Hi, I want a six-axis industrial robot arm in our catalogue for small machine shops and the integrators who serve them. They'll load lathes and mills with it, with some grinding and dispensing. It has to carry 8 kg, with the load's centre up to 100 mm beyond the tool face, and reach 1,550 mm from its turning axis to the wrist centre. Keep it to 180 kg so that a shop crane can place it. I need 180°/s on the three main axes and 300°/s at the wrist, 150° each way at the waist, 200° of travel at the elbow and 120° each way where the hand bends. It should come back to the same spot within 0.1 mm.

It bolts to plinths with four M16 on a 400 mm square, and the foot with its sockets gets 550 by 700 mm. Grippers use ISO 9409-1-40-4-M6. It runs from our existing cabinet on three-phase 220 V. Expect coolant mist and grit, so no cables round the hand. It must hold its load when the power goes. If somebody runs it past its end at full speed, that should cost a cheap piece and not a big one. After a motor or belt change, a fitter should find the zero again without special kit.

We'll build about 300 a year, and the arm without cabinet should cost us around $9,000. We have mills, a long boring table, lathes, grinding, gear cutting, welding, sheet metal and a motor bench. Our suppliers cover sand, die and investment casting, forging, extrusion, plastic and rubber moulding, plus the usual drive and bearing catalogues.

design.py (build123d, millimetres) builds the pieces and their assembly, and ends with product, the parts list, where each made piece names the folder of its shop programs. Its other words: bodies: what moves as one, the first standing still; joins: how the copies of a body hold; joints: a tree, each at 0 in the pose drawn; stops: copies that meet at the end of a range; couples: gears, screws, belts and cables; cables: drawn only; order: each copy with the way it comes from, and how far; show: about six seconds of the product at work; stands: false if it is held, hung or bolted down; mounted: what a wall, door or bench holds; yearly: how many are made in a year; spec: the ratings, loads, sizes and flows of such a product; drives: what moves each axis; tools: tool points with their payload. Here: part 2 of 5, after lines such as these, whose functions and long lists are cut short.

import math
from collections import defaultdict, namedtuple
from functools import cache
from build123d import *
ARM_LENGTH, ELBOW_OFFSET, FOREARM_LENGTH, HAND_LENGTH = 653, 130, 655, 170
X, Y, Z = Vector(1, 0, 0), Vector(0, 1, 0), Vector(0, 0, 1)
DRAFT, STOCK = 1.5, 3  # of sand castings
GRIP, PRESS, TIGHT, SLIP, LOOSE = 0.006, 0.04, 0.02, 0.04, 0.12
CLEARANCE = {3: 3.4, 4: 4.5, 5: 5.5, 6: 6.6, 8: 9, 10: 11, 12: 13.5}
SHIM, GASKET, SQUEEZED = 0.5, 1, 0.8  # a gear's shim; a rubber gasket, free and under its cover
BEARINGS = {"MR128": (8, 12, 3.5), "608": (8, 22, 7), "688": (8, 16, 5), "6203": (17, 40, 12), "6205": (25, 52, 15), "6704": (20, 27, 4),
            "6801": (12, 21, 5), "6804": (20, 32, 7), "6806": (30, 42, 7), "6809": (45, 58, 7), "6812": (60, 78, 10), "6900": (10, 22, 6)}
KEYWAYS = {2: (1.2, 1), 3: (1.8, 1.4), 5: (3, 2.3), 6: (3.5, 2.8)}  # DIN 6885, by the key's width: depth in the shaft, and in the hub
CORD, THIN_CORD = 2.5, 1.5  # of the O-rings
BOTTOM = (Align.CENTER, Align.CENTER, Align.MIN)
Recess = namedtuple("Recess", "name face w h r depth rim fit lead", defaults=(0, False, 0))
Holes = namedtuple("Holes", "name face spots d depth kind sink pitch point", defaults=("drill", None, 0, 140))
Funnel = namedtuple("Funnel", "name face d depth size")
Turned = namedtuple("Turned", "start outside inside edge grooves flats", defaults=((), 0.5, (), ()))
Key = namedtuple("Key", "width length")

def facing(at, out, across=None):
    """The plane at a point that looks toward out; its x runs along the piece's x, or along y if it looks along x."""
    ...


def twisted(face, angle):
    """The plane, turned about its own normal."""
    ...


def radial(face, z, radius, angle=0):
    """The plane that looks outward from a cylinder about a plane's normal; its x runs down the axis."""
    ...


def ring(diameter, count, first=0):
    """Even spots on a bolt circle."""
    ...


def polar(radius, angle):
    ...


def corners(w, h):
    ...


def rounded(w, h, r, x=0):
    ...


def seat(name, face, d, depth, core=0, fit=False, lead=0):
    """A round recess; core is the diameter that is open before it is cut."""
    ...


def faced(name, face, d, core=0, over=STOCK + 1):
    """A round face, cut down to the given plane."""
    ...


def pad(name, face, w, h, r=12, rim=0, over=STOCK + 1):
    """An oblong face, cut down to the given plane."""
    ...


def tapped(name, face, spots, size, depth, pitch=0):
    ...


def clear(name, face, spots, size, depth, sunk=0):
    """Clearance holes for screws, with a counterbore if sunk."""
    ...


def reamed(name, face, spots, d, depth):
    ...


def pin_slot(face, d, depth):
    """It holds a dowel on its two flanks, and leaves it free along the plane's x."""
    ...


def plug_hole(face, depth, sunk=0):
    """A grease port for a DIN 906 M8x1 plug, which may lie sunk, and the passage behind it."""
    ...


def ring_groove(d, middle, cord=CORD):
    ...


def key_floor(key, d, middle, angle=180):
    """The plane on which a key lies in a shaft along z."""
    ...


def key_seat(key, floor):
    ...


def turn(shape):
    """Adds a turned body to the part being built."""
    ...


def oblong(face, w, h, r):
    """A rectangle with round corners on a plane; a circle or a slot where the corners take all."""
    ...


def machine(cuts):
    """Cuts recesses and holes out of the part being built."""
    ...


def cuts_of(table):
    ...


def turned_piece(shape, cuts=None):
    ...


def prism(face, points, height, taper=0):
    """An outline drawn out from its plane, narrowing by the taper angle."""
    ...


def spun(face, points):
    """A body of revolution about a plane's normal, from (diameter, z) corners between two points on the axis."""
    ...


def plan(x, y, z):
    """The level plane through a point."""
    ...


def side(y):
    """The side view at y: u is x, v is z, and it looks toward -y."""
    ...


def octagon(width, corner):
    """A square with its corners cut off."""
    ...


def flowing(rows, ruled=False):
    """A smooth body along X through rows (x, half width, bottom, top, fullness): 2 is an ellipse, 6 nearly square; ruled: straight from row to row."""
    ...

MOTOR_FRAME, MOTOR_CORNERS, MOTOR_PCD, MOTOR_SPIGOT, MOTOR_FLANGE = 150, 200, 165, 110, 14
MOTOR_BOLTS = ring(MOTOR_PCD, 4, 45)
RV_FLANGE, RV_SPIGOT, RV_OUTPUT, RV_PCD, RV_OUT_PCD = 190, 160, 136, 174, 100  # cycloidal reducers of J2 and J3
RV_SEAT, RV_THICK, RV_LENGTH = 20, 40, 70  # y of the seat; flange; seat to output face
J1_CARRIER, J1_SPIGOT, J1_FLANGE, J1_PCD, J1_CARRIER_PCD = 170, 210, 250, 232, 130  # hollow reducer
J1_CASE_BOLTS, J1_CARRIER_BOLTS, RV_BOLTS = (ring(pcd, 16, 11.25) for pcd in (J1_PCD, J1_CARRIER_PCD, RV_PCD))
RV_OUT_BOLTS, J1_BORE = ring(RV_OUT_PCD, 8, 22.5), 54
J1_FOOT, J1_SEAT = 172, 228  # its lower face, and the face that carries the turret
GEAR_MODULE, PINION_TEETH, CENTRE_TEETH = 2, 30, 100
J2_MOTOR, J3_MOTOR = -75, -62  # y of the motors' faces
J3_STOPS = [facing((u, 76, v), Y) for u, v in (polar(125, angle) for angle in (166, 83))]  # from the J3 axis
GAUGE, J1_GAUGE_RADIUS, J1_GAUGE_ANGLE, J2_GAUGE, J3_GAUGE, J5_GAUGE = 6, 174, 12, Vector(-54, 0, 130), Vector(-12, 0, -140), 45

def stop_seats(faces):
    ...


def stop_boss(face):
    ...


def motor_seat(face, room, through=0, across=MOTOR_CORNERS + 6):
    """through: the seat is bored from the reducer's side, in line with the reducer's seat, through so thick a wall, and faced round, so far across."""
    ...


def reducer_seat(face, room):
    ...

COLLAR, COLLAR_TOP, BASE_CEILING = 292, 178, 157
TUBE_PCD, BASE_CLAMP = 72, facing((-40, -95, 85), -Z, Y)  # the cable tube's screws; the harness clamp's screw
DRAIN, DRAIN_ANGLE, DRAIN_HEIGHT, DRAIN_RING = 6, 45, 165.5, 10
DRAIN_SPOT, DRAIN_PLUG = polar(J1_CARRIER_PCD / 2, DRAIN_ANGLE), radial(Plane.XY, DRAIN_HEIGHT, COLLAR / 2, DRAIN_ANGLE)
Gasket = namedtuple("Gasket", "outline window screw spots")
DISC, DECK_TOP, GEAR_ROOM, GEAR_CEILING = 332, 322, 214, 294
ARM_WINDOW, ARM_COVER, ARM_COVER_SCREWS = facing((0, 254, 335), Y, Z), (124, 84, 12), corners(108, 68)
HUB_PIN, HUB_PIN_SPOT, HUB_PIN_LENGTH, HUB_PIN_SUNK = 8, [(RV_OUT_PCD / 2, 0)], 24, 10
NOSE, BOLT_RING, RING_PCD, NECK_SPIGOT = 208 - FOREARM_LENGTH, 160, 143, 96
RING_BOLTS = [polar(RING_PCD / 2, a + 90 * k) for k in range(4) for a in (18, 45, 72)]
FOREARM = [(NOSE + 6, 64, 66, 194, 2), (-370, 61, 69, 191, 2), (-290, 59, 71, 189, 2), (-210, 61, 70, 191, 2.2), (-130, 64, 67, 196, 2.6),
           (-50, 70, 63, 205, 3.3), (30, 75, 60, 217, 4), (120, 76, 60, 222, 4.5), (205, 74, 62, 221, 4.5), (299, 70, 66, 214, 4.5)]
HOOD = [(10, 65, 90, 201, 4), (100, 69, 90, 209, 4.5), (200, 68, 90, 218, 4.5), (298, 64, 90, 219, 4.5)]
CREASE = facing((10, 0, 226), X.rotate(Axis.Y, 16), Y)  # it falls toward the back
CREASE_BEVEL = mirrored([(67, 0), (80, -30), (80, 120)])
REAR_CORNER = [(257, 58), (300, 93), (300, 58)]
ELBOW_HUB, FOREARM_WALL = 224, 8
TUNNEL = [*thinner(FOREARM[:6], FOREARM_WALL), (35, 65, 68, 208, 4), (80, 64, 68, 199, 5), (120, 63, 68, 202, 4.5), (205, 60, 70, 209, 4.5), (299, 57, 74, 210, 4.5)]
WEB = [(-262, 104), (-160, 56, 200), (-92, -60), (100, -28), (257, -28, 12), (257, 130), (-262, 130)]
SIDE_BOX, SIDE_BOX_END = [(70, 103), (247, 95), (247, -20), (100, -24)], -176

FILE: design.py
BELT_PITCH, J4_TEETH, J5_TEETH, J4_SPAN, J5_SPAN, POD_OFFSET = 3, 40, 36, 150, 87, 126  # HTD 3M belts 420 and 282 long
J4_BELT, J5_BELT = 220.5, 236.5  # x of their middles
J6_MOTOR, J5_MOTOR = Vector(296, 0, ELBOW_OFFSET), Vector(254, 0, ELBOW_OFFSET - J5_SPAN)
J4_MOTOR = Vector(244, -POD_OFFSET, ELBOW_OFFSET - math.sqrt(J4_SPAN**2 - POD_OFFSET**2))
SERVO_FRAME, SERVO_SPIGOT, SERVO_BOLTS, WRIST_SERVO, HAND_SERVO = 80, 70, ring(90, 4, 45), 108, 92  # the last two are the motors' lengths
SERVO_HOLE, BELT_SLIDE = 7, 2.4  # the motors of J4 and J5 slide 1 each way on their M5 screws, to fit and tension their belts
SERVOS = [(J4_MOTOR, WRIST_SERVO, BELT_SLIDE), (J5_MOTOR, WRIST_SERVO, BELT_SLIDE), (J6_MOTOR, HAND_SERVO, 0)]
# The J4 shaft's bearing comes from the nose. A funnel leads it into its seat, which it reaches once the neck's spigot and dowels guide the wrist
BULKHEAD, BULKHEAD_BOSS, BULKHEAD_FUNNEL = 202, 16, 7.5  # its face behind the bearing; the length of its boss
BULKHEAD_FACE = facing((BULKHEAD, 0, ELBOW_OFFSET), X)
POD_WINDOW = facing((180, -104, -26), -Z)  # under the J4 belt
NECK_DOWELS, NOSE_LUG = ring(RING_PCD, 2), facing((NOSE + 25, -17, ELBOW_OFFSET + 73), -Y)
PADS, PAD_TOP, PAD_HOLES = (88, 198), 224, 62
SERVICE, FOREARM_CLIP = facing((226, 77, 126), Y), facing((120, 77, 144), Y, -Z)
FOREARM_EARTH = facing((J6_MOTOR.X, 42, 184), X)
J3_PLUG = radial(facing((0, 0, 0), Y), -46, ELBOW_HUB / 2, 65)  # grease inlet
SIDE_HOLE = facing((83, -77, 105), -Y)

FOREARM_CUTS = {
    "nose": [faced("nose face", facing((NOSE, 0, ELBOW_OFFSET), -X), BOLT_RING + 6, NECK_SPIGOT - 16),
             seat("neck seat", facing((NOSE, 0, ELBOW_OFFSET), -X), NECK_SPIGOT, 16, NECK_SPIGOT - 16, True, 1)],
    "ring screws": [tapped("bolt ring", facing((NOSE, 0, ELBOW_OFFSET), -X), RING_BOLTS, 6, 12), reamed("neck dowels", facing((NOSE, 0, ELBOW_OFFSET), -X), NECK_DOWELS, 6, 10)],
    "nose lug": [tapped("lug thread", NOSE_LUG, [(0, 0)], 6, 12)],
    "stops": stop_seats(J3_STOPS),
    "gauge": [reamed("gauge hole", facing(J3_GAUGE + Y * 74, Y), [(0, 0)], GAUGE, 36), Holes("gauge passage", facing(J3_GAUGE + Y * 8, -Y), [(0, 0)], 8, 32)],
    "pod": [pad("cover seat", POD_WINDOW, ARM_COVER[0] + 10, ARM_COVER[1] + 10), tapped("cover screws", POD_WINDOW, ARM_COVER_SCREWS, 5, 10)],
    "J3 motor": motor_seat(facing((0, J3_MOTOR, 0), -Y), 100, 63),
    "J3 reducer": [seat("reducer room", facing((0, 80, 0), Y), RV_FLANGE + 8, 80 - RV_SEAT - STOCK - 1, RV_FLANGE - 16), *reducer_seat(facing((0, RV_SEAT, 0), Y), 100)],
    "J3 grease": plug_hole(J3_PLUG, 60),
    "side hole": [tapped("side thread", SIDE_HOLE, [(0, 0)], 5, 7)],
    "wrist motors": [pad("J6 motor face", facing(J6_MOTOR + Z * 10, X), 160, 176), pad("J5 motor face", facing(J5_MOTOR - Z * 22, X), 85, 130, 7), pad("J4 motor face", facing(J4_MOTOR - Z * 4, X), 106, 136, 10),
                     *[seat("motor seat", facing(at, X), SERVO_SPIGOT + slide, 14, SERVO_SPIGOT - 12, not slide, 0.5) for at, length, slide in SERVOS]],
    "motor screws": [tapped("motor screws", facing(at, X), SERVO_BOLTS, 5, 13) for at, length, slide in SERVOS],
    "earth": [tapped("earth stud", FOREARM_EARTH, [(0, 0)], 5, 13)],
    "bearing": [seat("shaft bearing seat", BULKHEAD_FACE, BEARINGS["6806"][1], BULKHEAD_BOSS + 2, 30, True, 0.5),
                Funnel("lead-in of the bearing seat", BULKHEAD_FACE, BEARINGS["6806"][1], BULKHEAD_BOSS, BULKHEAD_FUNNEL)],
    "pads": [pad("load pad", plan(x, 0, PAD_TOP), 24, 110, 10) for x in PADS],
    "pad screws": [tapped("load pad threads", plan(sum(PADS) / 2, 0, PAD_TOP), corners(PADS[1] - PADS[0], PAD_HOLES), 8, 9)],
    "service": [pad("cover seat", SERVICE, ARM_COVER[0] + 12, ARM_COVER[1] + 12), faced("clip seat", FOREARM_CLIP, 30)],
    "service screws": [tapped("cover screws", SERVICE, ARM_COVER_SCREWS, 5, 10), tapped("clip screw", FOREARM_CLIP, [(0, 0)], 5, 10)],
}


def both_sides(points, half, edge):
    """A side-view outline drawn out to both sides of y = 0, with draft and round edges."""
    with BuildPart() as slab:
        add(prism(side(0), points, half, DRAFT))
        fillet(slab.faces().sort_by(Axis.Y)[0].edges(), edge)
        mirror(about=Plane.XZ)
    return slab.part


def side_box(wall):
    """The pod of the J4 motor, smaller all round by wall."""
    (x0, z0), (x1, z1), (x2, z2), (x3, z3) = SIDE_BOX
    with BuildPart() as box:
        add(prism(side(-20), [(x0 + wall, z0 - wall, 20 - wall), (x1 - 1.6 * wall, z1 - wall), (x2 - 1.6 * wall, z2 + wall), (x3 + wall, z3 + wall, 20 - wall)], -20 - SIDE_BOX_END - wall))
        fillet([e for e in box.faces().sort_by(Axis.Y)[0].edges() if e.center().X < x1 - 20], 19 - wall)
    return box.part


@cache
def forearm_skin():
    axis, elbow = facing((0, 0, ELBOW_OFFSET), X), facing((0, 0, 0), Y)
    with BuildPart() as arm:
        add(flowing(FOREARM) - prism(CREASE, CREASE_BEVEL, 330))
        add(flowing(HOOD))
        add(prism(side(100), REAR_CORNER, 200), mode=Mode.SUBTRACT)  # beside the J5 motor the rear corners are cut away
        add(both_sides(WEB, 54, 9))
        add(side_box(0))
        blend = prism(facing((92, 0, 0), X), [(-60, 90), (-60, 138), (-72, 138), (-72, 97.5, 40), (-114, 97.5), (-114, 90)], SIDE_BOX[1][0] - 92)
        add(blend - prism(side(-50), [(90, 96), (96, 96), (122, 142), (90, 142)], 70))  # the pod flows into the side, over its belt
        add(Solid.extrude(oblong(POD_WINDOW.offset(STOCK), *ARM_COVER), Z * 16))
        add(spun(elbow, [(ELBOW_HUB - 8, -58), (ELBOW_HUB - 2, -55), (ELBOW_HUB, 0), (ELBOW_HUB - 2, RV_SEAT + STOCK)]))
        add(spun(elbow, [(MOTOR_CORNERS + 16, -200), (MOTOR_CORNERS + 8, -58)]), mode=Mode.SUBTRACT)  # the J3 motor lies under a hood
        add(spun(elbow, [(RV_FLANGE + 2, RV_SEAT + STOCK), (RV_FLANGE + 5, 100)]), mode=Mode.SUBTRACT)
        add(prism(facing(J5_MOTOR + X * (STOCK + 0.5), X), [(-44, -20), (44, -20), (44, 45, 8), (-44, 45, 8)], 50), mode=Mode.SUBTRACT)  # the J5 motor lies in a notch
        add(prism(side(-57), octagon(158, 14), -57 - J3_MOTOR + STOCK, 12))
        add(prism(side(-51), [(-178, 78), (-112, 74), (-122, 26)], 10, -20), mode=Mode.SUBTRACT)  # pocket in the web
        lug = prism(side(74), [(-28, -103), (-26, -157, 5), (12, -157, 5), (14, -103)], 66)
        add(lug.chamfer(3, None, lug.faces().sort_by(Axis.Y)[0].edges().filter_by(lambda e: e.center().Z < -104)))  # zeroing lug
        add(prism(plan(NOSE + 18, 0, ELBOW_OFFSET + 55), corners(32, 34), 27, 4))
        add([spun(FOREARM_CLIP, [(24, -8), (20, STOCK)]), *map(stop_boss, J3_STOPS)])
        add(spun(axis, [(BOLT_RING, NOSE - STOCK), (BOLT_RING, NOSE + 16), (120, NOSE + 19)]))
        for x in PADS:
            add(Solid.extrude(oblong(plan(x, 0, 196).rotated((0, 0, 90)), 100, 18, 9), Z * (PAD_TOP + STOCK - 196)))
        add(Solid.extrude(oblong(SERVICE.offset(STOCK), *ARM_COVER), Y * -30))
    return arm.part


@cache
def forearm_rooms():
    """The tunnel of the shafts with the belt case, and the grease room of J3."""
    axis, elbow = facing((0, 0, ELBOW_OFFSET), X), facing((0, 0, 0), Y)
    with BuildPart() as tunnel:
        add(flowing(TUNNEL, ruled=True) & prism(side(100), [(NOSE + 20, 0), (J6_MOTOR.X - 11, 0), (J6_MOTOR.X - 11, 240), (NOSE + 20, 240)], 200))
        add(prism(side(42), [(-235, 100), (-160, 62), (-104, 10), (-104, 100 - 10), (104, 100 - 10), (104, -17), (J5_MOTOR.X - 11, -17), (J5_MOTOR.X - 11, 120), (-235, 120)], 84))
        add(side_box(FOREARM_WALL))
        add(spun(elbow, [(MOTOR_CORNERS + 30, -200), (MOTOR_CORNERS + 24, -46), (ELBOW_HUB - 10, -46), (ELBOW_HUB - 10, 100)]), mode=Mode.SUBTRACT)
        add(prism(facing((BULKHEAD - 12, 0, 0), X), [(-90, 96), (90, 96), (90, 240), (-90, 240)], 12), mode=Mode.SUBTRACT)
        add(spun(BULKHEAD_FACE, [(62, -BULKHEAD_BOSS), (67, -11)]), mode=Mode.SUBTRACT)
        add(spun(axis, [(NECK_SPIGOT - 6, NOSE - STOCK), (NECK_SPIGOT - 6, NOSE + 30), (36, NOSE + 30), (36, J6_MOTOR.X - 20)]))
        add([stop_boss(face) for face in J3_STOPS], mode=Mode.SUBTRACT)
        add(prism(facing(J5_MOTOR - X * 11, X), corners(200, 104), 60), mode=Mode.SUBTRACT)
        run = J4_MOTOR - J6_MOTOR
        add(Solid.extrude(oblong(facing((J4_BELT - 13, J4_MOTOR.Y / 2, (J4_MOTOR.Z + ELBOW_OFFSET) / 2), X, (0, run.Y, run.Z)), J4_SPAN + 48, 48, 24), X * 26))
        for at, length, slide in SERVOS:
            add(spun(facing(at, X), [(SERVO_SPIGOT - 6, -16), (SERVO_SPIGOT - 6, STOCK)]))
        add(Solid.extrude(oblong(facing(SERVICE.origin + Vector(11, STOCK, 0), Y), 68, 52, 10), Y * -40))
        add(Solid.extrude(oblong(POD_WINDOW.offset(STOCK), 92, 52, 16), Z * 24))
    with BuildPart() as grease:
        add(spun(elbow, [(100, J3_MOTOR - STOCK), (100, -2), (150, 0), (152, RV_SEAT + STOCK)]))
    return tunnel.part, grease.part


def make_forearm():
    with BuildPart() as arm:
        add(forearm_skin())
        add(forearm_rooms(), mode=Mode.SUBTRACT)
        machine(cuts_of(FOREARM_CUTS))
    return arm.part


# ================================================================ wrist, from its centre
FLAT_FLANGE, FLAT_SPIGOT, FLAT_PCD, FLAT_OUTPUT, FLAT_OUT_PCD, FLAT_THICK, FLAT_LENGTH, PILOT = 74, 54, 66, 58, 48, 10, 27, 12  # reducers of J5 and J6
ROLL_FLANGE, ROLL_BODY, ROLL_PCD, ROLL_OUTPUT, ROLL_OUT_PCD, ROLL_INPUT, ROLL_IN_PCD = 115, 90, 102, 76, 57, 42, 35.5  # reducer of J4
ROLL_SEAT, ROLL_FACE, ROLL_END = 155, 131, 188
CHEEK_IN, CHEEK_OUT, CHEEK_WALL, COVER_THICK, BRIDGE = 57, 85, 10, 10, -43
J5_SEAT, J6_SEAT, CROSS = FLAT_LENGTH - CHEEK_IN, -126, -72
J5_RANGE = 135
DRUM, DRUM_FRONT, DRUM_BACK = 118, 92, 119
DRUM_BOLTS = [polar(51, a) for a in (62, 118, 242, 298)]
TONGUE_NECK = [(12, 23, -25, 25, 2.4), (45, 29, -26, 26, 2.4), (80, 42, -28, 28, 2.4), (DRUM_FRONT + 1, 49, -31, 31, 2.4)]
CHEEK = [(51, 53, 22), (-74, 49, 44), (-110, 12, 14), (-110, -12, 14), (-74, -49, 44), (51, -53, 22)]
BARREL_BLEND = [(x, half, -high, high, 2) for x, half, high in ((-121, 40, 35), (-115, 43.5, 35), (-109, 50, 35), (-100, 56, 35), (-86, 58, 35))]  # the barrel's sides flare into the bridge
CHEEK_SCREWS = [(-56, 27), (-56, -27), (30, 32), (30, -32)]
CHEEK_GASKET = Gasket(CHEEK, rounded(120, 40, 18, CROSS / 2), 4, CHEEK_SCREWS)
BIG_MITRE_BACK, SHORT_MITRE_BACK, SMALL_MITRE_BACK, SMALL_MITRE_FRONT = 35, 26, 20, 10  # from the point where the axes meet
SLEEVE, SLEEVE_FROM, SLEEVE_TO, LONG_SLEEVE = 30, SMALL_MITRE_BACK + SHIM, 64, 40  # the bearing sleeves of the mitre gears
DRUM_SPIGOT = 46  # the long sleeve's flange centres the tongue in the roll plate, and a dowel in a slot clocks it
SLEEVE_SEAT, SLEEVE_RECESS, SLEEVE_BOLTS = 47, 49, ring(39, 4, 45)  # a cross sleeve's flange is screwed down at this y, in a recess
# The first cross sleeve is also the trunnion of J5. Its screws lie inside its bearing, and two jacking threads lift it out with the bearing on
TRUNNION_BEARING, TRUNNION_PCD, TRUNNION_SUNK = "6809", 37, 3.5
TRUNNION_BOLTS = ring(TRUNNION_PCD, 4, 45)
INPUT_SEAT = J6_SEAT + 12  # x at which the flange of the J6 input's sleeve is screwed down
FLAT_SPIGOT_LENGTH, PILOT_DEPTH, PILOT_LENGTH, DRUM_DOWEL = 4.5, 7, 35, [(51, 0)]
# The J6 belt is tensioned by a roller on an eccentric, which bends its back in by an angle
SMALL_PULLEY, BELT_BACK, IDLER, IDLER_DIP, IDLER_THROW = 24, 0.8, 21, 17.4, 3.2
IDLER_OFF = (SMALL_PULLEY * BELT_PITCH / math.pi / 2 + BELT_BACK + IDLER / 2 + polar(CROSS / 2, IDLER_DIP)[1]) / polar(1, IDLER_DIP)[0]
IDLER_SEAT = facing((CROSS / 2, SLEEVE_TO, -IDLER_OFF), Y)
# Each grease room has an inlet and an outlet, on either side of its gears.
TONGUE_PLUGS, FORK_PLUGS = [plan(0, -8, 39), plan(0, 33, 33)], [plan(-113, 0, 42), facing((-76, 0, -29), -Z)]
# The drills start square: the tongue's passage on the flat floor of its gear room, and the fork's outlet on a flat that is cast into the saddle
GEAR_FLOOR, GEAR_PASSAGE, PLUG_FLAT = 18, 19, 12
TAB_SEAT, TAB, TAB_SCREWS, J6_GAUGE = facing((-119, 44, 0), Y, -X), (16, 5, -6, 49), [(0, 4), (0, -4)], 164  # the tab: width, thickness, from and to its screws
# The same tab lies on the wrist neck, and reaches over the J4 reducer's flange to the roll plate; it ends short of the folded hand
J4_GAUGE, J4_TAB_ANGLE = DRUM_BACK + 9, 148.5  # midway between two screws of the bolt ring
J4_TAB_SEAT = radial(Plane.XY, J4_GAUGE + J6_GAUGE + TAB_SEAT.origin.X, 60, J4_TAB_ANGLE)

TONGUE_CUTS = {
    "back": [faced("back face", facing((DRUM_BACK, 0, 0), X), DRUM + 6, 20), seat("sleeve seat", facing((DRUM_BACK, 0, 0), X), LONG_SLEEVE, DRUM_BACK - 10, 24, True, 0.5)],
    "J5 reducer": [faced("reducer face", facing((0, J5_SEAT, 0), -Y), FLAT_FLANGE + 8, 30, over=10),
                   seat("reducer spigot seat", facing((0, J5_SEAT, 0), -Y), FLAT_SPIGOT, FLAT_SPIGOT_LENGTH + 0.5, 30, True, 0.5)],
    "reducer screws": [tapped("reducer screws", facing((0, J5_SEAT, 0), -Y), ring(FLAT_PCD, 8, 22.5), 3, 8)],
    "trunnion": [faced("trunnion face", facing((0, CHEEK_IN - 1, 0), Y), 62), seat("flange recess", facing((0, CHEEK_IN - 1, 0), Y), SLEEVE_RECESS, CHEEK_IN - 1 - SLEEVE_SEAT),
                 seat("mouth of the sleeve seat", facing((0, SLEEVE_SEAT, 0), Y), SLEEVE, 0.5, lead=0.5), seat("sleeve seat", facing((0, 17, 0), -Y), SLEEVE, SLEEVE_SEAT - 16, 0, True),
                 tapped("sleeve screws", facing((0, SLEEVE_SEAT, 0), Y), TRUNNION_BOLTS, 3, 8)],
    "pins": [reamed("gauge hole", facing((J5_GAUGE, 30.5, 0), Y), [(0, 0)], GAUGE, 6), pin_slot(facing((DRUM_BACK, *DRUM_DOWEL[0]), X), 6, 10.5)],
    "screws": [clear("drum screws", facing((DRUM_BACK, 0, 0), X), DRUM_BOLTS, 6, 10), *[seat("screw seat", facing((DRUM_BACK - 31, *spot), -X), 11, 22) for spot in DRUM_BOLTS]],
    "grease": [*plug_hole(TONGUE_PLUGS[0], 20), tapped("grease port", TONGUE_PLUGS[1], [(0, 0)], 8, 10, 1),
               Holes("grease passage", facing((0, GEAR_FLOOR, GEAR_PASSAGE), -Y), [(0, 0)], 5, TONGUE_PLUGS[1].origin.Y + 1 - GEAR_FLOOR)],
}
FORK_CUTS = {
    "gap": [Recess("gap between the cheeks", facing((53, 0, 0), X), 2 * CHEEK_IN, 136, 11, 53 - BRIDGE, 8), pad("bridge", facing((BRIDGE, 0, 0), X), 2 * CHEEK_IN - 8, 128, 11, over=6)],
    "near cheek": [pad("cover face", side(-CHEEK_OUT).shift_origin((-31, -CHEEK_OUT, 0)), 184, 122), seat("screw pocket", side(-CHEEK_OUT), 62, CHEEK_OUT - CHEEK_IN - CHEEK_WALL)],
    "output screws": [clear("output screws", side(-CHEEK_IN - CHEEK_WALL), ring(FLAT_OUT_PCD, 8, 22.5), 4, CHEEK_WALL + 1), Holes("pilot pin", side(-CHEEK_IN - CHEEK_WALL), [(0, 0)], PILOT, CHEEK_WALL + 1, "ream")],
    "far cheek": [pad("cover face", facing((-31, CHEEK_OUT, 0), Y), 184, 122), Recess("belt pocket", facing((CROSS / 2, CHEEK_OUT, 0), Y), 36 - CROSS, 36, 18, CHEEK_OUT - SLEEVE_TO),
                  seat("bearing seat", facing((0, CHEEK_OUT, 0), Y), BEARINGS[TRUNNION_BEARING][1], CHEEK_OUT - CHEEK_IN + 1, 0, True, 0.5),
                  seat("roller pocket", facing(IDLER_SEAT.origin + Vector(IDLER_THROW, CHEEK_OUT - SLEEVE_TO, 0), Y), 30, CHEEK_OUT - SLEEVE_TO),
                  seat("flange recess", facing((CROSS, CHEEK_OUT, 0), Y), SLEEVE_RECESS, CHEEK_OUT - SLEEVE_SEAT),
                  seat("sleeve seat", facing((CROSS, SLEEVE_SEAT, 0), Y), SLEEVE, SLEEVE_SEAT + SLEEVE / 2, 0, True, 0.5)],
    "sleeve screws": [tapped("sleeve screws", facing((CROSS, SLEEVE_SEAT, 0), Y), SLEEVE_BOLTS, 3, 8)],
    "gauge": [reamed("gauge hole", facing((J5_GAUGE, CHEEK_OUT, 0), Y), [(0, 0)], GAUGE, CHEEK_OUT - CHEEK_IN + 1)],
    "tab": [pad("tab seat", TAB_SEAT.shift_origin(TAB_SEAT.origin - X * 2), 20, 30, 6)],
    "tab screws": [tapped("tab screws", TAB_SEAT, TAB_SCREWS, 3, 8.5)],
    "roller": [tapped("eccentric's screw", IDLER_SEAT, [(IDLER_THROW, 0)], 3, 8.5)],
    "cover screws": [tapped("cover screws", side(-CHEEK_OUT), CHEEK_SCREWS, 4, 9), tapped("cover screws", facing((0, CHEEK_OUT, 0), Y), CHEEK_SCREWS, 4, 9)],
    "J6 reducer": [faced("reducer face", facing((J6_SEAT, 0, 0), -X), 92), seat("reducer spigot seat", facing((J6_SEAT, 0, 0), -X), FLAT_SPIGOT, FLAT_SPIGOT_LENGTH + 0.5, 0, True, 0.5),
                   seat("flange recess", facing((J6_SEAT + FLAT_SPIGOT_LENGTH + 0.5, 0, 0), -X), SLEEVE_RECESS, INPUT_SEAT - J6_SEAT - FLAT_SPIGOT_LENGTH - 0.5),
                   seat("sleeve seat", facing((INPUT_SEAT, 0, 0), -X), SLEEVE, CROSS - INPUT_SEAT - 2, 0, True, 0.5)],
    "input screws": [tapped("sleeve screws", facing((INPUT_SEAT, 0, 0), -X), SLEEVE_BOLTS, 3, 8)],
    "reducer screws": [tapped("reducer screws", facing((J6_SEAT, 0, 0), -X), ring(FLAT_PCD, 8, 22.5), 3, 8)],
    "grease": [*plug_hole(FORK_PLUGS[0], 29, 2), *plug_hole(FORK_PLUGS[1], 17)],
}


def folded(sign):
    """Where the tongue lies, seen from the fork, at an end of the J5 range."""
    return Rot(0, sign * J5_RANGE, 0)


@cache
def tongue_skin():
    with BuildPart() as tongue:
        add(spun(facing((0, 0, 0), X), [(84, DRUM_FRONT - 8), (104, DRUM_FRONT - 1), (DRUM - 3, DRUM_FRONT), (DRUM, DRUM_FRONT + 2), (DRUM, DRUM_BACK + STOCK)])
            - [folded(sign) * spun(facing((0, 0, 0), -X), [(89, 20), (89, 200)]) for sign in (1, -1)])  # scallops let the hand reach the ends of its range
        add(flowing(TONGUE_NECK))
        add(spun(facing((0, 0, 0), Y), [(78, J5_SEAT - STOCK), (78, 18), (70, 24), (60, 25), (56, 28), (56, CHEEK_IN - 1 + STOCK)]))
        add(spun(TONGUE_PLUGS[1], [(18, -10), (14, 0)]))
        lug = prism(plan(DRUM_FRONT + 3, -51, 0), corners(14, 20), 9, 4)
        add([lug, lug.mirror(Plane.XY)])  # lug on the drum's near side
    return tongue.part


def tongue_room():
    with BuildPart() as room:
        add(spun(facing((0, 0, 0), Y), [(46, J5_SEAT - STOCK), (46, GEAR_FLOOR)]))
        add(spun(facing((0, 0, 0), X), [(34, 0), (34, DRUM_BACK + STOCK)]))
    return room.part


def make_tongue():
    with BuildPart() as tongue:
        add(tongue_skin())
        add(tongue_room(), mode=Mode.SUBTRACT)
        machine(cuts_of(TONGUE_CUTS))
    return tongue.part


@cache
def fork_casting():
    clearance = [(x, half + 3, low - 2, high + 2, full) for x, half, low, high, full in TONGUE_NECK] + [(130, 70, -38, 38, 2.4)]
    with BuildPart() as fork:
        half = [(-110.2, CHEEK_OUT + 3.5), (51.6, CHEEK_OUT + 3.5), (51.6, CHEEK_IN - 3.5), (BRIDGE + 3.5, CHEEK_IN - 3.5, 8)]
        add(prism(Plane.XY, half + [(u, -v, *r) for u, v, *r in half[::-1]], 60, DRAFT))
        mirror(about=Plane.XY)
        add(prism(side(100), [(u + math.copysign(0.9, u), *rest) for u, *rest in CHEEK], 200), mode=Mode.INTERSECT)
        drum = spun(facing((0, 0, 0), X), [(90, DRUM_FRONT - 12), (DRUM + 8, DRUM_FRONT - 3), (DRUM + 8, DRUM_BACK + 20)])
        add(flowing(BARREL_BLEND))
        add([folded(sign) * drum for sign in (1, -1)], mode=Mode.SUBTRACT)
        add(spun(facing((0, 0, 0), -X), [(70, 76), (84, 88), (84, 2 - J6_SEAT - 4), (81, 2 - J6_SEAT), (0, 3.5 - J6_SEAT)]))
        tab_pad = prism(plan(-116, TAB_SEAT.origin.Y - 3, 0), corners(18, 10), TAB[0] / 2 + 1, 3)
        add([tab_pad, tab_pad.mirror(Plane.XY)])
        saddle = flowing(clearance) & prism(side(CHEEK_IN - 4), corners(260, 200), 2 * CHEEK_IN - 8) - prism(side(60), [(100, -60), (140, -60), (140, 60), (100, 60)], 120)
        add([folded(sign) * saddle for sign in (1, -1)], mode=Mode.SUBTRACT)  # saddles clear the tongue at the ends of the range
        add(spun(FORK_PLUGS[1], [(PLUG_FLAT, 0), (PLUG_FLAT + 3, 15)]), mode=Mode.SUBTRACT)
    return fork.part


def fork_pocket(mouth=CHEEK_OUT + 3.5):
    """Lightens the bridge from under the near cover."""
    return spun(facing((CROSS - 3, 0, 0), -Y), [(30, 23), (36, 26), (38, CHEEK_OUT), (38, mouth)])


def fork_channel():
    """A cored groove that leads grease past the sleeve of the J6 input to the mitre gears."""
    return prism(facing((J6_SEAT - STOCK, 0, 0), X), [(4, 8), (4, 20, 3), (-4, 20, 3), (-4, 8)], CROSS - J6_SEAT + STOCK)


def make_fork():
    with BuildPart() as fork:
        add(fork_casting())
        add([fork_pocket(), fork_channel()], mode=Mode.SUBTRACT)
        machine(cuts_of(FORK_CUTS))
    return fork.part


COVER_RECESS = (-27, 100, 68, 14, 3)  # x of its middle, length, height, corner, depth
COVER_CUTS = {"face": [pad("joint face", facing((-31, 0, 0), -Z), 184, 122)],
              "screws": [Holes("cover screws", plan(0, 0, COVER_THICK), CHEEK_SCREWS, CLEARANCE[4], COVER_THICK + 1, sink=(8, 7))]}


@cache
def cover_casting():
    x, length, height, corner, depth = COVER_RECESS
    with BuildPart() as cover:
        add(prism(plan(0, 0, -2), CHEEK, COVER_THICK + 2, DRAFT))
        fillet(cover.faces().sort_by(Axis.Z)[-1].edges(), 6)
        add(prism(side(60), [(-88, COVER_THICK + 1), (-112, 1.5), (-112, COVER_THICK + 1)], 120), mode=Mode.SUBTRACT)  # bevelled nose
        with BuildSketch(plan(x, 0, COVER_THICK)):
            RectangleRounded(length, height, corner)
        extrude(amount=-depth, taper=45, mode=Mode.SUBTRACT)
    return cover.part


def make_cheek_cover():
    with BuildPart() as cover:
        add(cover_casting())
        machine(cuts_of(COVER_CUTS))
    return cover.part


# Turned pieces of the wrist: z is the distance from the wrist's centre.
# One dowel sets the neck's place, and the other, in a slot, only clocks it, so that their distance is free to scatter
NECK_END, DOWEL_GRIP = NOSE + FOREARM_LENGTH, 11
NECK = Turned(ROLL_SEAT, [(124, 164), (131, 174), (131, BOLT_RING, 198), (BOLT_RING, NECK_END), (NECK_SPIGOT - LOOSE, NECK_END + 8)], [(ROLL_BODY, 184), (76, NECK_END + 8)], 0.8)
NECK_CUTS = {"tab": [pad("tab seat", radial(Plane.XY, J4_GAUGE + 38, 60, J4_TAB_ANGLE), 30, 18, 3, over=12)],
             "tab screws": [tapped("tab screws", J4_TAB_SEAT, TAB_SCREWS, 3, 8.5)],
             "reducer": [tapped("reducer screws", facing((0, 0, ROLL_SEAT), -Z), ring(ROLL_PCD, 12, 15), 4, 13)],
             "ring": [clear("bolt ring", facing((0, 0, 172), -Z), RING_BOLTS, 6, NECK_END - 171, 26)],
             "dowel mouths": [seat("dowel's mouth", facing((*spot, 172), -Z), 8, NECK_END - DOWEL_GRIP - 172) for spot in NECK_DOWELS],
             "dowels": [reamed("neck dowel", plan(0, 0, NECK_END), NECK_DOWELS[:1], 6, DOWEL_GRIP + 0.5), pin_slot(plan(*NECK_DOWELS[1], NECK_END), 6, DOWEL_GRIP + 0.5)],
             "jack mouths": [seat("jack's mouth", facing((*spot, 172), -Z), 8, 22) for spot in ring(RING_PCD, 2, 90)],
             "jacks": [tapped("jacking threads", facing((0, 0, 194), -Z), ring(RING_PCD, 2, 90), 6, NECK_END - 192)]}
ROLL_PLATE = Turned(DRUM_BACK, [(DRUM, ROLL_FACE + 3)], [(DRUM_SPIGOT, DRUM_BACK + 4), (34, ROLL_FACE), (ROLL_OUTPUT, ROLL_FACE + 3)], 1)

ROLL_PLATE_CUTS = {"output": [clear("output screws", facing((0, 0, DRUM_BACK), -Z), ring(ROLL_OUT_PCD, 12, 15), 4, 13, 5)],
                   "drum": [tapped("drum screws", facing((0, 0, DRUM_BACK), -Z), DRUM_BOLTS, 6, 17.5), reamed("drum dowel", facing((0, 0, DRUM_BACK), -Z), DRUM_DOWEL, 6, 10)],
                   "gauge": [reamed("gauge hole", radial(Plane.XY, J4_GAUGE, DRUM / 2, J4_TAB_ANGLE), [(0, 0)], GAUGE, 8)]}
FLANGE_BACK = FLAT_LENGTH - J6_SEAT
TOOL_FLANGE = Turned(FLANGE_BACK - 4, [(PILOT - SLIP, FLANGE_BACK), (85, HAND_LENGTH)], [(0, HAND_LENGTH - 6), (25, HAND_LENGTH)], 1)  # ISO 9409-1-40-4-M6
TOOL_FACE = plan(0, 0, HAND_LENGTH)
TOOL_FLANGE_CUTS = {"tool": [tapped("tool screws", TOOL_FACE, ring(40, 4, 45), 6, 11), Holes("tool pin", TOOL_FACE, [(0, 20)], 6, 8, "ream")],
                    "output": [clear("output screws", TOOL_FACE, ring(FLAT_OUT_PCD, 8, 22.5), 4, HAND_LENGTH - FLANGE_BACK + 1, 7)],
                    "gauge": [reamed("gauge hole", radial(Plane.XY, J6_GAUGE, 42.5), [(0, 0)], GAUGE, 8)]}
TAB_CUTS = {"notch": [Recess("gauge notch", plan(J6_GAUGE + TAB_SEAT.origin.X + 5, 0, TAB[1]), 10 + GAUGE, GAUGE, GAUGE / 2, TAB[1] + 0.5)],
            "screws": [clear("tab screws", plan(0, 0, TAB[1]), TAB_SCREWS, 3, TAB[1] + 0.5)]}


def tab_blank():
    width, thick, start, end = TAB
    return prism(plan((start + end) / 2, 0, 0), corners(end - start, width), thick)


def make_gauge_tab():
    with BuildPart() as tab:
        add(tab_blank())
        machine(cuts_of(TAB_CUTS))
    return tab.part


def make_wrist_neck():
    return turned_piece(NECK, NECK_CUTS)


def make_roll_plate():
    return turned_piece(ROLL_PLATE, ROLL_PLATE_CUTS)


def make_tool_flange():
    return turned_piece(TOOL_FLANGE, TOOL_FLANGE_CUTS)


# ================================================================ servo motors of J1 to J3, from their mounting face
LONG_MOTOR, SHORT_MOTOR = 159, 129  # to the back of the rear shield's rim
CAP, CAP_HEIGHT, CAP_BORE, CAP_SPIGOT, CAP_SCREWS = 98, 42, 90, 11, (-60, 60)
STATOR, STATOR_BORE, STACK_FROM, STACK_SHORT_OF, WINDING = 130, 80, 25, 79, 6.5
REAR_WALL, FRONT_BEARING, SHAFT_END, SHAFT_SHOULDER, SHAFT = 16, 2, -50, -10, 22
BRAKE, BRAKE_LENGTH, BRAKE_BOLTS = 103, 49.8, ring(90, 3, 60)
ENCODER_BOLTS, HOUSING_PCD, HOUSING_BOLT_TURN, SOCKET_TURN = ring(66, 2, 90), 140, 22.5, -25
POWER_SOCKET, SIGNAL_SOCKET, SOCKET_SEAT = 62, 8, MOTOR_FRAME / 2 - 1.5  # ahead of the back of the shield's rim; from the axis
MOTOR_TRACK = (-8, -1)  # the shaft is hardened under its seal
SPRING_ROOM = 1  # for the disc spring that preloads both bearings
GEAR_MOUTH = SHAFT_SHOULDER - 2  # a gear is drawn against the end of its shaft, and stays clear of the shoulder
DRIVE_KEY, BRAKE_KEY = Key(6, 32), Key(6, 16)
# The stator is shrunk in, stays tight with the housing 60 K and itself 80 K warm, and is pinned against turning
SHRINK, STATOR_PIN = 0.09, radial(Plane.XY, 37, STATOR / 2 - 2.5)
# The rear shield carries brake, bearing and encoder, and comes off with them
SHIELD, SHIELD_SPIGOT, TIE_SUNK, CAP_RING, CAP_LOCK = 40, STATOR - 6, 9, 8, 3.5
SHIELD_RING = -SHIELD - 3

MOTOR_FLANGE_SHAPE = Turned(-8, [(MOTOR_SPIGOT - TIGHT, 0), (MOTOR_CORNERS, MOTOR_FLANGE), (STATOR - TIGHT, FRONT_BEARING + 15)],
                            [(40, MOTOR_TRACK[1]), (33, FRONT_BEARING - SPRING_ROOM), (52, FRONT_BEARING + 15)], 0.5, [ring_groove(MOTOR_SPIGOT, -4)])
HOUSING_BOLTS = ring(HOUSING_PCD, 4, HOUSING_BOLT_TURN)
MOTOR_FLANGE_CUTS = {
    "flats": [Recess("flat", twisted(plan(*polar(MOTOR_FRAME / 2 + 28, a), MOTOR_FLANGE), a), 56, 164, 11, MOTOR_FLANGE + 1) for a in (0, 90, 180, 270)],
    "screws": [clear("mounting screws", facing((0, 0, 0), -Z), MOTOR_BOLTS, 8, MOTOR_FLANGE + 1),
               clear("housing screws", facing((0, 0, 0), -Z), [(u, -v) for u, v in HOUSING_BOLTS], 5, MOTOR_FLANGE + 1, TIE_SUNK)]}
CAP_SHAPE = Turned(0, [(CAP, CAP_HEIGHT)], [(CAP_BORE, CAP_HEIGHT - 4), (0, CAP_HEIGHT)], 1)
CAP_CUTS = {"set screws": [tapped("set screw", radial(Plane.XY, CAP_LOCK, CAP / 2, a), [(0, 0)], 4, 6) for a in CAP_SCREWS]}
# The shield's z counts from the back of the motor.
TIE_BOLTS, SHIELD_SOCKET = ring(HOUSING_PCD, 4, HOUSING_BOLT_TURN - SOCKET_TURN), radial(Plane.XY, -SIGNAL_SOCKET, SOCKET_SEAT)
SHIELD_SHAPE = Turned(-SHIELD - 6, [(SHIELD_SPIGOT - TIGHT, -SHIELD), (MOTOR_FRAME, 0), (CAP_BORE - LOOSE, CAP_SPIGOT)], [(112, -REAR_WALL), (40 - GRIP, 12 - REAR_WALL), (36, CAP_SPIGOT)],
                      0.8, [ring_groove(SHIELD_SPIGOT, SHIELD_RING, THIN_CORD), ring_groove(CAP_BORE, CAP_RING, THIN_CORD)])
SHIELD_CUTS = {"front": [tapped("tie screws", facing((0, 0, -SHIELD), -Z), [(u, -v) for u, v in TIE_BOLTS], 5, 12), tapped("brake screws", facing((0, 0, -REAR_WALL), -Z), BRAKE_BOLTS, 5, 11.5)],
               "back": [tapped("encoder screws", plan(0, 0, CAP_SPIGOT), ENCODER_BOLTS, 3, 7), Holes("encoder lead", plan(0, 0, CAP_SPIGOT), [(38, 0)], 8, CAP_SPIGOT + SIGNAL_SOCKET + 2)],
               "socket": [faced("socket seat", SHIELD_SOCKET, 18, over=2), Holes("encoder lead", SHIELD_SOCKET, [(0, 0)], 8, SOCKET_SEAT - 37), tapped("signal socket", SHIELD_SOCKET, [(0, 0)], 12, 10, 1)]}


def housing_shape(length):
    return Turned(MOTOR_FLANGE, [(MOTOR_FRAME, length - SHIELD)], [(STATOR, STACK_FROM - 2), (STATOR - SHRINK, length - STACK_SHORT_OF), (SHIELD_SPIGOT, length - SHIELD)], 0.8)


def housing_cuts(length):
    power, half = radial(Plane.XY, length - POWER_SOCKET, SOCKET_SEAT), (length - SHIELD - MOTOR_FLANGE) / 2 + 0.5
    return {"ties": [clear("tie screws", facing((0, 0, MOTOR_FLANGE), -Z), [(u, -v) for u, v in TIE_BOLTS], 5, half), clear("tie screws", plan(0, 0, length - SHIELD), TIE_BOLTS, 5, half)],
            "socket": [faced("socket seat", power, 28, over=2), tapped("power socket", power, [(0, 0)], 20, 15, 1.5)],
            "pin": [reamed("stator pin", STATOR_PIN.offset(12.5), [(0, 0)], 6, 11)]}


def shaft_shape(length):
    return Turned(SHAFT_END, [(SHAFT - TIGHT, SHAFT_SHOULDER), (25 + GRIP, FRONT_BEARING + 15), (32, STACK_FROM - 2), (30 - SLIP, length - STACK_SHORT_OF + 2),
                              (SHAFT - TIGHT, length - REAR_WALL), (17 - GRIP, length - REAR_WALL + 12), (10 - TIGHT, length + CAP_SPIGOT + 20)])


def key_floors(length):
    return {DRIVE_KEY: key_floor(DRIVE_KEY, SHAFT, (SHAFT_END + SHAFT_SHOULDER) / 2, 0), BRAKE_KEY: key_floor(BRAKE_KEY, SHAFT, length - REAR_WALL - 17, 0)}


def shaft_cuts(length):
    return {"keyways": [key_seat(*pair) for pair in key_floors(length).items()], "end": [tapped("gear screw", facing((0, 0, SHAFT_END), -Z), [(0, 0)], 8, 22)]}


def make_motor_shield():
    return turned_piece(SHIELD_SHAPE, SHIELD_CUTS)


def make_motor_flange():
    return turned_piece(MOTOR_FLANGE_SHAPE, MOTOR_FLANGE_CUTS)


def make_motor_housing(length):
    return turned_piece(housing_shape(length), housing_cuts(length))


def make_motor_shaft(length):
    return turned_piece(shaft_shape(length), shaft_cuts(length))


def make_motor_cap():
    return turned_piece(CAP_SHAPE, CAP_CUTS)


def keyway(key, bore, low, high, angle=0):
    """Cuts a hub's keyway, toward +x if it isn't turned."""
    with Locations(Pos(0, 0, low) * Rot(0, 0, angle)):
        Box(bore / 2 + KEYWAYS[key.width][1], key.width, high - low, align=(Align.MIN, Align.CENTER, Align.MIN), mode=Mode.SUBTRACT)


def bores(d, spots, low, high):
    """Cuts plain holes along z."""
    with Locations(*[(*spot, low) for spot in spots]):
        Cylinder(d / 2, high - low, align=BOTTOM, mode=Mode.SUBTRACT)


def make_stator(length):
    end = length - STACK_SHORT_OF
    with BuildPart() as stator:
        turn(Turned(STACK_FROM - WINDING, [(STATOR - 8, STACK_FROM), (STATOR, end), (STATOR - 8, end + WINDING)],
                    [(STATOR_BORE + 4, STACK_FROM), (STATOR_BORE, end), (STATOR_BORE + 4, end + WINDING)], 0.4))
        with Locations((0, 0, STACK_FROM)), PolarLocations(STATOR_BORE / 2, 12):
            Box(3, 2.5, end - STACK_FROM, align=BOTTOM, mode=Mode.SUBTRACT)  # slot mouths
        with Locations((STATOR / 2, 0, STACK_FROM)):
            Box(6, 6 + TIGHT, end - STACK_FROM, align=BOTTOM, mode=Mode.SUBTRACT)  # the stack's keyway
    return stator.part


def make_rotor(length):
    high = length - STACK_SHORT_OF + 2
    with BuildPart() as rotor:
        turn(Turned(STACK_FROM - 2, [(STATOR_BORE - 1.2, high)], [(30, high)]))
        with Locations((0, 0, STACK_FROM - 2)), PolarLocations(STATOR_BORE / 2, 10):
            Box(8, 1.5, high, align=BOTTOM, mode=Mode.SUBTRACT)  # between the magnets
    return rotor.part


def make_brake():
    with BuildPart() as brake:
        turn(Turned(0, [(BRAKE, BRAKE_LENGTH)], [(33, 6.9), (80, 14.1), (33, BRAKE_LENGTH)], 0.3))
        bores(5.3, BRAKE_BOLTS, 0, BRAKE_LENGTH)
    return brake.part


def make_brake_disc():
    with BuildPart() as disc:
        turn(Turned(7, [(79, 14), (32, 27)], [(SHAFT, 27)], 0.3))
        keyway(BRAKE_KEY, SHAFT, 7, 27)
    return disc.part


ENCODER_LOCK = radial(Plane.XY, 16, 5, 180)  # where the hub's set screw meets the shaft


def make_encoder():
    with BuildPart() as encoder:
        turn(Turned(0, [(74, 2.5), (58, 26)], [(17, 8), (44, 12), (17, 22), (0, 26)], 0.3))
        bores(CLEARANCE[3], ENCODER_BOLTS, 0, 3)
        bores(12, [(38, 0)], 0, 3)
        add(spun(ENCODER_LOCK, [(4, 0), (4, 30)]), mode=Mode.SUBTRACT)
    return encoder.part


def make_encoder_disc():
    with BuildPart() as disc:
        turn(Turned(2, [(16, 9), (42, 11), (16, 20)], [(10, 20)], 0.3))
        add(spun(ENCODER_LOCK, [(3, -1), (3, 4)]), mode=Mode.SUBTRACT)
    return disc.part


# A round connector: the thread into the motor, its pitch and length, the collar, the barrel's thread and height, the plug's tail.
Connector = namedtuple("Connector", "neck pitch deep collar barrel high tail")
M23, M12 = Connector(20, 1.5, 10, 26, 23, 14, 36), Connector(12, 1, 7, 16, 12, 10, 30)


def make_socket(size):
    with BuildPart() as socket:
        turn(Turned(-size.deep, [(size.neck, 0), (size.collar - 2, 3), (size.barrel, size.high)], [(0, 5), (size.barrel - 4, size.high)], 0.3))
        with BuildSketch():
            RegularPolygon(size.collar / 2, 8)
        extrude(amount=3)
        with Locations((size.barrel / 2 - 2, 0, 5)):
            Box(2, 2, size.high - 6, align=BOTTOM)  # the key that clocks the plug
    return socket.part


def make_plug(size):
    """An angled plug, from the face of its socket; the lead leaves toward +x."""
    with BuildPart() as plug:
        turn(Turned(4, [(size.collar, size.high + 3), (size.barrel, size.high + size.barrel + 6)], [(size.barrel, size.high), (0, size.high + size.barrel + 6)], 0.8))
        add(spun(facing((0, 0, plug_height(size)), X), [(0.8 * size.barrel, 0), (0.8 * size.barrel, size.tail - 8), (0.6 * size.barrel, size.tail)]))
    return plug.part


def plug_height(size):
    return size.high + size.barrel / 2 + 4


# ================================================================ gears of J1
GEAR_LOW, GEAR_HIGH, BACKLASH, GEAR_BOLTS, SLEEVE_TOP = 270, 286, 0.06, ring(84, 6), 262
GEAR_SHOULDER = GEAR_CEILING + 1  # the reducer holds the gear endwise, so its bearing floats, 1 clear of the floor of the turret's seat
GEAR_END = GEAR_SHOULDER + BEARINGS["6812"][2]
CENTRE_GEAR = Turned(SLEEVE_TOP - 3, [(110, GEAR_LOW), (GEAR_MODULE * (CENTRE_TEETH + 2), GEAR_HIGH), (66, GEAR_SHOULDER), (60 + GRIP, GEAR_END)],
                     [(100, SLEEVE_TOP), (50, GEAR_END)])
CENTRE_GEAR_CUTS = {"screws": [clear("sleeve screws", plan(0, 0, GEAR_HIGH), GEAR_BOLTS, 5, GEAR_HIGH - SLEEVE_TOP + 1, 6)],
                    "web": [Holes("lightening holes", plan(0, 0, GEAR_HIGH), ring(150, 12, 15), 24, GEAR_HIGH - GEAR_LOW + 1)]}
PINION_LOW, PINION_HIGH, PINION_SUNK, KEYWAY_END = -85, -61, 9, SHAFT_END + 4.5
PINION = Turned(PINION_LOW, [(GEAR_MODULE * (PINION_TEETH + 2), PINION_HIGH), (44, GEAR_MOUTH)], [(0, SHAFT_END), (SHAFT, GEAR_MOUTH)])
PINION_CUTS = {"screw": [clear("gear screw", facing((0, 0, PINION_LOW), -Z), [(0, 0)], 8, SHAFT_END - PINION_LOW + 1, PINION_SUNK)],
               "run-out": [Holes("run-out of the keyway", radial(Plane.XY, KEYWAY_END, 22), [(0, 0)], 8, 13)]}
TUBE, TUBE_BORE, TUBE_TOP, TUBE_RING = 45, 39, DECK_TOP + 6, J1_FOOT + 8
CABLE_TUBE = Turned(BASE_CEILING - 4, [(84, BASE_CEILING), (J1_BORE - LOOSE, J1_FOOT + 14), (TUBE, TUBE_TOP)], [(TUBE_BORE, TUBE_TOP)], 0.8, [ring_groove(J1_BORE, TUBE_RING)])
CABLE_TUBE_CUTS = {"screws": [clear("flange screws", facing((0, 0, BASE_CEILING - 4), -Z), ring(TUBE_PCD, 4, 45), 5, 5)]}
LINER_BORE, BOOT_TOP = 36, DECK_TOP + 18
# The leads in the tube (diameter, radius, angle): the bundle for the arm, and the five that end on the turret.
ARM_BUNDLE = (22, 6, 90)
TURRET_LEADS = {"J1 power": (10, 12, 303), "J1 signal": (5, 14, 350), "J2 power": (10, 12, 237), "J2 signal": (5, 14, 190), "turret earth": (3, 15, 270)}


def make_tube_liner():
    """Slit, so that it goes round the leads and rolls up to enter the tube; its flared ends then catch."""
    with BuildPart() as liner:
        start, flare = CABLE_TUBE.start, 4
        wall = lambda d: [(d + flare, d, start + 0.8), (d, TUBE_TOP - 0.8), (d, d + flare, TUBE_TOP + 1.2)]
        turn(Turned(start - 1.2, wall(TUBE_BORE), wall(LINER_BORE), 0))
        with Locations((TUBE_BORE / 2, 0, 0)):
            Box(6, 0.5, BOOT_TOP, align=BOTTOM, mode=Mode.SUBTRACT)
    return liner.part


def make_harness_boot():
    """Turns with the turret and its leads, and shuts the tube; it is drawn 0.2 into its hole."""
    with BuildPart() as boot:
        turn(Turned(DECK_TOP - 4, [(52.4, DECK_TOP), (54, BOOT_TOP - 6), (54, 44, BOOT_TOP)], [(TUBE + 1, TUBE_TOP + 1), (TUBE + 1, 41, BOOT_TOP - 5), (0, BOOT_TOP)]))
        for d, *place in (ARM_BUNDLE, *TURRET_LEADS.values()):
            bores(d, [polar(*place)], BOOT_TOP - 6, BOOT_TOP)
    return boot.part


def flank(module, teeth, radius):
    """Half the angle that an involute tooth takes at a radius."""
    pitch = module * teeth / 2
    involute = lambda r: math.tan(a := math.acos(min(1, pitch * math.cos(math.radians(20)) / r))) - a
    return math.degrees((math.pi * module / 4 - BACKLASH / 2) / pitch + involute(pitch) - involute(radius))


def cut_teeth(teeth, low, high):
    """Cuts the gaps of a spur gear; a tooth lies on +x."""
    pitch, half = GEAR_MODULE * teeth / 2, 180 / teeth
    radii = [pitch + GEAR_MODULE * h for h in (-0.9, -0.45, 0, 0.5, 1.1)]
    root = pitch - 1.25 * GEAR_MODULE
    with BuildSketch() as gap:
        with BuildLine():
            sides = [[polar(r, s * (half - flank(GEAR_MODULE, teeth, r))) for r in radii] for s in (1, -1)]
            for points in sides:
                Spline(points)
            floor = 0.55 * (half - flank(GEAR_MODULE, teeth, radii[0]))
            Polyline(sides[0][0], polar(root, floor), polar(root, -floor), sides[1][0])
            Line(sides[0][-1], sides[1][-1])
        make_face()
    with BuildSketch(Plane.XY.offset(low)) as gaps:
        with PolarLocations(0, teeth, half):
            add(gap.sketch)
    extrude(gaps.sketch, high - low, dir=Z, mode=Mode.SUBTRACT)


def make_centre_gear():
    with BuildPart() as gear:
        turn(CENTRE_GEAR)
        machine(cuts_of(CENTRE_GEAR_CUTS))
        cut_teeth(CENTRE_TEETH, GEAR_LOW, GEAR_HIGH)
    return gear.part


def make_pinion():
    with BuildPart() as gear:
        turn(PINION)
        machine(cuts_of(PINION_CUTS))
        keyway(DRIVE_KEY, SHAFT, KEYWAY_END, GEAR_MOUTH)
        cut_teeth(PINION_TEETH, PINION_LOW, PINION_HIGH)
    return gear.part


def make_cable_tube():
    return turned_piece(CABLE_TUBE, CABLE_TUBE_CUTS)


# ================================================================ reducers, as sold; J1's at its height above the floor, the others from their seats, with the output toward +z
J1_RATIO, RV_RATIO, J4_RATIO, J5_RATIO, J6_RATIO = 36.75, 121, 50, 80, 50
J1_FLANGE_THICK, RV_INPUT_END = 22, 74  # the input gears of J2 and J3 both end at this y, in the plane of the planet gears
ROLL_BOLTS, ROLL_OUT_BOLTS, ROLL_IN_BOLTS = ring(ROLL_PCD, 12, 15), ring(ROLL_OUT_PCD, 12, 15), ring(ROLL_IN_PCD, 6)
FLAT_BOLTS, FLAT_OUT_BOLTS = ring(FLAT_PCD, 8, 22.5), ring(FLAT_OUT_PCD, 8, 22.5)
ROD, TUBE_SEAT, INPUT_SHAFT, SERVO_SHAFT = 8, 20, 10, 14  # the shafts of J6 and J5, of their reducers, and of the wrist motors
SMALL_KEY, MITRE_KEY, SERVO_KEY = Key(2, 8), Key(3, 8), Key(5, 16)
SMALL_KEY_AT, MITRE_KEY_AT, SHORT_KEY_AT = SMALL_MITRE_BACK - 5, BIG_MITRE_BACK - 4.5, SHORT_MITRE_BACK - 5
FLAT_RING, WAVE_GENERATOR, WAVE_END = -FLAT_SPIGOT_LENGTH / 2 + 0.25, 28.4, 12
# The J5 unit is sold sealed, with a ball bearing on each side of its wave generator: the case holds the input one way, and the output the other.
J5_BEARINGS = {"6900": J5_SEAT + SHORT_MITRE_BACK + SHIM, "688": WAVE_END + 1}
# The J6 input runs in two ball bearings, which bear on the two shoulders of a flanged sleeve; they begin at these z.
J6_BEARINGS = (J6_SEAT - CROSS + SLEEVE_FROM, -14.5)


def unit_piece(shape, *holes):
    """A round part of a bought unit, with holes (diameter, spots, from, to)."""
    with BuildPart() as piece:
        turn(shape)
        for pattern in holes:
            bores(*pattern)
    return piece.part


def make_j1_case():
    return unit_piece(Turned(COLLAR_TOP + 3, [(J1_SPIGOT, J1_SEAT - J1_FLANGE_THICK), (J1_FLANGE, J1_SEAT), (J1_SPIGOT - SLIP, J1_SEAT + 17)], [(151, J1_SEAT + 17)], 1,
                             [ring_groove(J1_SPIGOT, J1_SEAT + 8)]), (CLEARANCE[8], J1_CASE_BOLTS, J1_SEAT - J1_FLANGE_THICK, J1_SEAT))


def make_j1_carrier():
    return unit_piece(Turned(J1_FOOT, [(J1_CARRIER - SLIP, COLLAR_TOP + 2.5), (150.4, J1_SEAT + 16)], [(J1_BORE, 189.7), (71.6, J1_SEAT + 16)], 1),
                      (10, J1_CARRIER_BOLTS, J1_FOOT, J1_FOOT + 19), (DRAIN, [DRAIN_SPOT], J1_FOOT, J1_SEAT + 16))


def make_j1_sleeve():
    return unit_piece(Turned(190, [(71, J1_SEAT + 16.3), (100 - SLIP, SLEEVE_TOP)], [(50, SLEEVE_TOP)]), (5, GEAR_BOLTS, SLEEVE_TOP - 10, SLEEVE_TOP))


def make_rv_case():
    return unit_piece(Turned(-16, [(RV_SPIGOT - TIGHT, 0), (RV_FLANGE, RV_THICK), (RV_SPIGOT - 2, RV_LENGTH - 11)], [(120, -10.3), (RV_OUTPUT + 0.6, RV_LENGTH - 11)], 1,
                             [ring_groove(RV_SPIGOT, -8)]), (CLEARANCE[8], RV_BOLTS, 0, RV_THICK))


def make_rv_output():
    """It is open at both ends: grease passes the cranks and the planet gears, and comes out inside the bolt circle."""
    return unit_piece(Turned(-10, [(RV_OUTPUT - SLIP, RV_LENGTH)], [(22, RV_LENGTH - 12), (60, RV_LENGTH)], 1), (12, ring(42, 3), -10, RV_LENGTH),
                      (12, RV_OUT_BOLTS, RV_LENGTH - 21, RV_LENGTH), (HUB_PIN, HUB_PIN_SPOT, RV_LENGTH - HUB_PIN_SUNK, RV_LENGTH))


def make_rv_input(motor):
    """The input gear, as it sits on its motor, whose face lies at this y."""
    with BuildPart() as gear:
        turn(Turned(motor - RV_INPUT_END, [(20, SHAFT_END - 10), (40, GEAR_MOUTH)], [(CLEARANCE[8], SHAFT_END), (SHAFT, GEAR_MOUTH)]))
        keyway(DRIVE_KEY, SHAFT, SHAFT_END + 2, GEAR_MOUTH)
    return gear.part


ROLL_THICK, ROLL_LENGTH, ROLL_BACK = 9, ROLL_SEAT - ROLL_FACE, ROLL_SEAT - ROLL_END


def make_roll_case():
    return unit_piece(Turned(-27.5, [(ROLL_BODY - SLIP, 0), (ROLL_FLANGE, ROLL_THICK), (ROLL_BODY, ROLL_LENGTH - 4)], [(35.6, 2), (ROLL_OUTPUT + 0.6, ROLL_LENGTH - 4)], 0.8),
                      (CLEARANCE[4], ROLL_BOLTS, 0, ROLL_THICK))


def make_roll_output():
    return unit_piece(Turned(2.3, [(ROLL_OUTPUT - SLIP, ROLL_LENGTH)], [(35.6, ROLL_LENGTH)]), (4, ROLL_OUT_BOLTS, ROLL_LENGTH - 7, ROLL_LENGTH))


def make_roll_input():
    return unit_piece(Turned(ROLL_BACK, [(ROLL_INPUT - SLIP, -27.8), (35, ROLL_LENGTH - 2)], [(29, ROLL_LENGTH - 2)], 0.3), (3, ROLL_IN_BOLTS, ROLL_BACK, ROLL_BACK + 5))


def make_flat_case(*bore):
    return unit_piece(Turned(-FLAT_SPIGOT_LENGTH, [(FLAT_SPIGOT - SLIP, 0), (FLAT_FLANGE, FLAT_THICK)], [*bore, (44.6, FLAT_THICK)], 0.5, [ring_groove(FLAT_SPIGOT, FLAT_RING, THIN_CORD)]),
                      (CLEARANCE[3], FLAT_BOLTS, 0, FLAT_THICK))


def make_flat_output(*bore):
    return unit_piece(Turned(3.3, [(44, FLAT_THICK + 0.3), (FLAT_OUTPUT, FLAT_LENGTH)], [*bore, (0, FLAT_LENGTH - PILOT_DEPTH), (PILOT, FLAT_LENGTH)]),
                      (4, FLAT_OUT_BOLTS, FLAT_LENGTH - 8, FLAT_LENGTH))


def keyed_input(shape, key, apex, middle):
    """An input shaft; its mitre gear's apex lies at this z."""
    return turned_piece(shape, {"key": [key_seat(key, key_floor(key, round(shape.outside[0][0]), apex + middle))]})


def make_j5_input():
    front, back = J5_BEARINGS.values()
    steps = [(INPUT_SHAFT - TIGHT, front), (INPUT_SHAFT + GRIP, front + 6), (13, 5.5), (WAVE_GENERATOR, WAVE_END), (10, back), (8 + GRIP, back + 5)]
    return keyed_input(Turned(front - 11, steps, edge=0.3, flats=[(INPUT_SHAFT, front - 6, front - SHIM)]), MITRE_KEY, J5_SEAT, SHORT_KEY_AT)


def make_j6_input():
    front, back = J6_BEARINGS
    steps = [(ROD - TIGHT, front + 0.2), (INPUT_SHAFT + GRIP, front + 6), (INPUT_SHAFT - SLIP, back), (INPUT_SHAFT + GRIP, back + 6), (13, 0), (WAVE_GENERATOR, WAVE_END)]
    return keyed_input(Turned(J6_SEAT - CROSS + SMALL_MITRE_FRONT, steps, edge=0.3, flats=[(ROD, front - 6, front - SHIM)]), SMALL_KEY, J6_SEAT - CROSS, SMALL_KEY_AT)


# ================================================================ wrist drives; z runs back from the wrist's centre
# Gears and pulleys are keyed, and a set screw on a flat keeps each in its place; the pulleys on the two tubes and the coupling have clamp hubs.
# Each mitre gear's back lies on a shim, which is picked for 0.06 of backlash, and the shim on a bearing or a shoulder.
BELT_WIDTH, PULLEY_FACE, PULLEY_RIM, PULLEY_HUB, CLAMP_HUB = 9, 10.3, 1.2, 6.5, 9
PULLEY_HALF = PULLEY_FACE / 2 + PULLEY_RIM  # from the belt's middle to a pulley's side
# The three shafts are located at the wrist. At the elbow 2.5 is left between what turns at different speeds, and 3 between the J6 rod and its motor's shaft.
END_GAP, ROD_GAP, SERVO_STUB = 2.5, 3, 30
J4_END, J5_END, J6_END = (FOREARM_LENGTH + x for x in (J5_BELT - PULLEY_HALF - END_GAP, J5_BELT + PULLEY_HALF + CLAMP_HUB, J6_MOTOR.X - SERVO_STUB - ROD_GAP))
J4_BEARING, COUPLING_START, COUPLING_LENGTH = FOREARM_LENGTH + BULKHEAD - 8, J5_END + END_GAP, 30
# A single-disc coupling joins the J4 tube to the reducer. It lies between two shoulders, which set the tube's place, and lets the tube tilt by up to 1 degree:
# a rear bearing 1 mm out of line asks for 0.1.
DISC_COUPLING, DISC_BORE, DISC_LENGTH, DISC_HUB, HUB_END, HUB_SCREW_SEAT = 56, 28, 44, 20, NECK_END + 6, ROLL_END + 12
J4_HUB = Turned(ROLL_END - 2, [(47, HUB_END), (DISC_BORE - TIGHT, HUB_END + DISC_HUB)], [(ROLL_INPUT, ROLL_END), (24, HUB_END + DISC_HUB)])
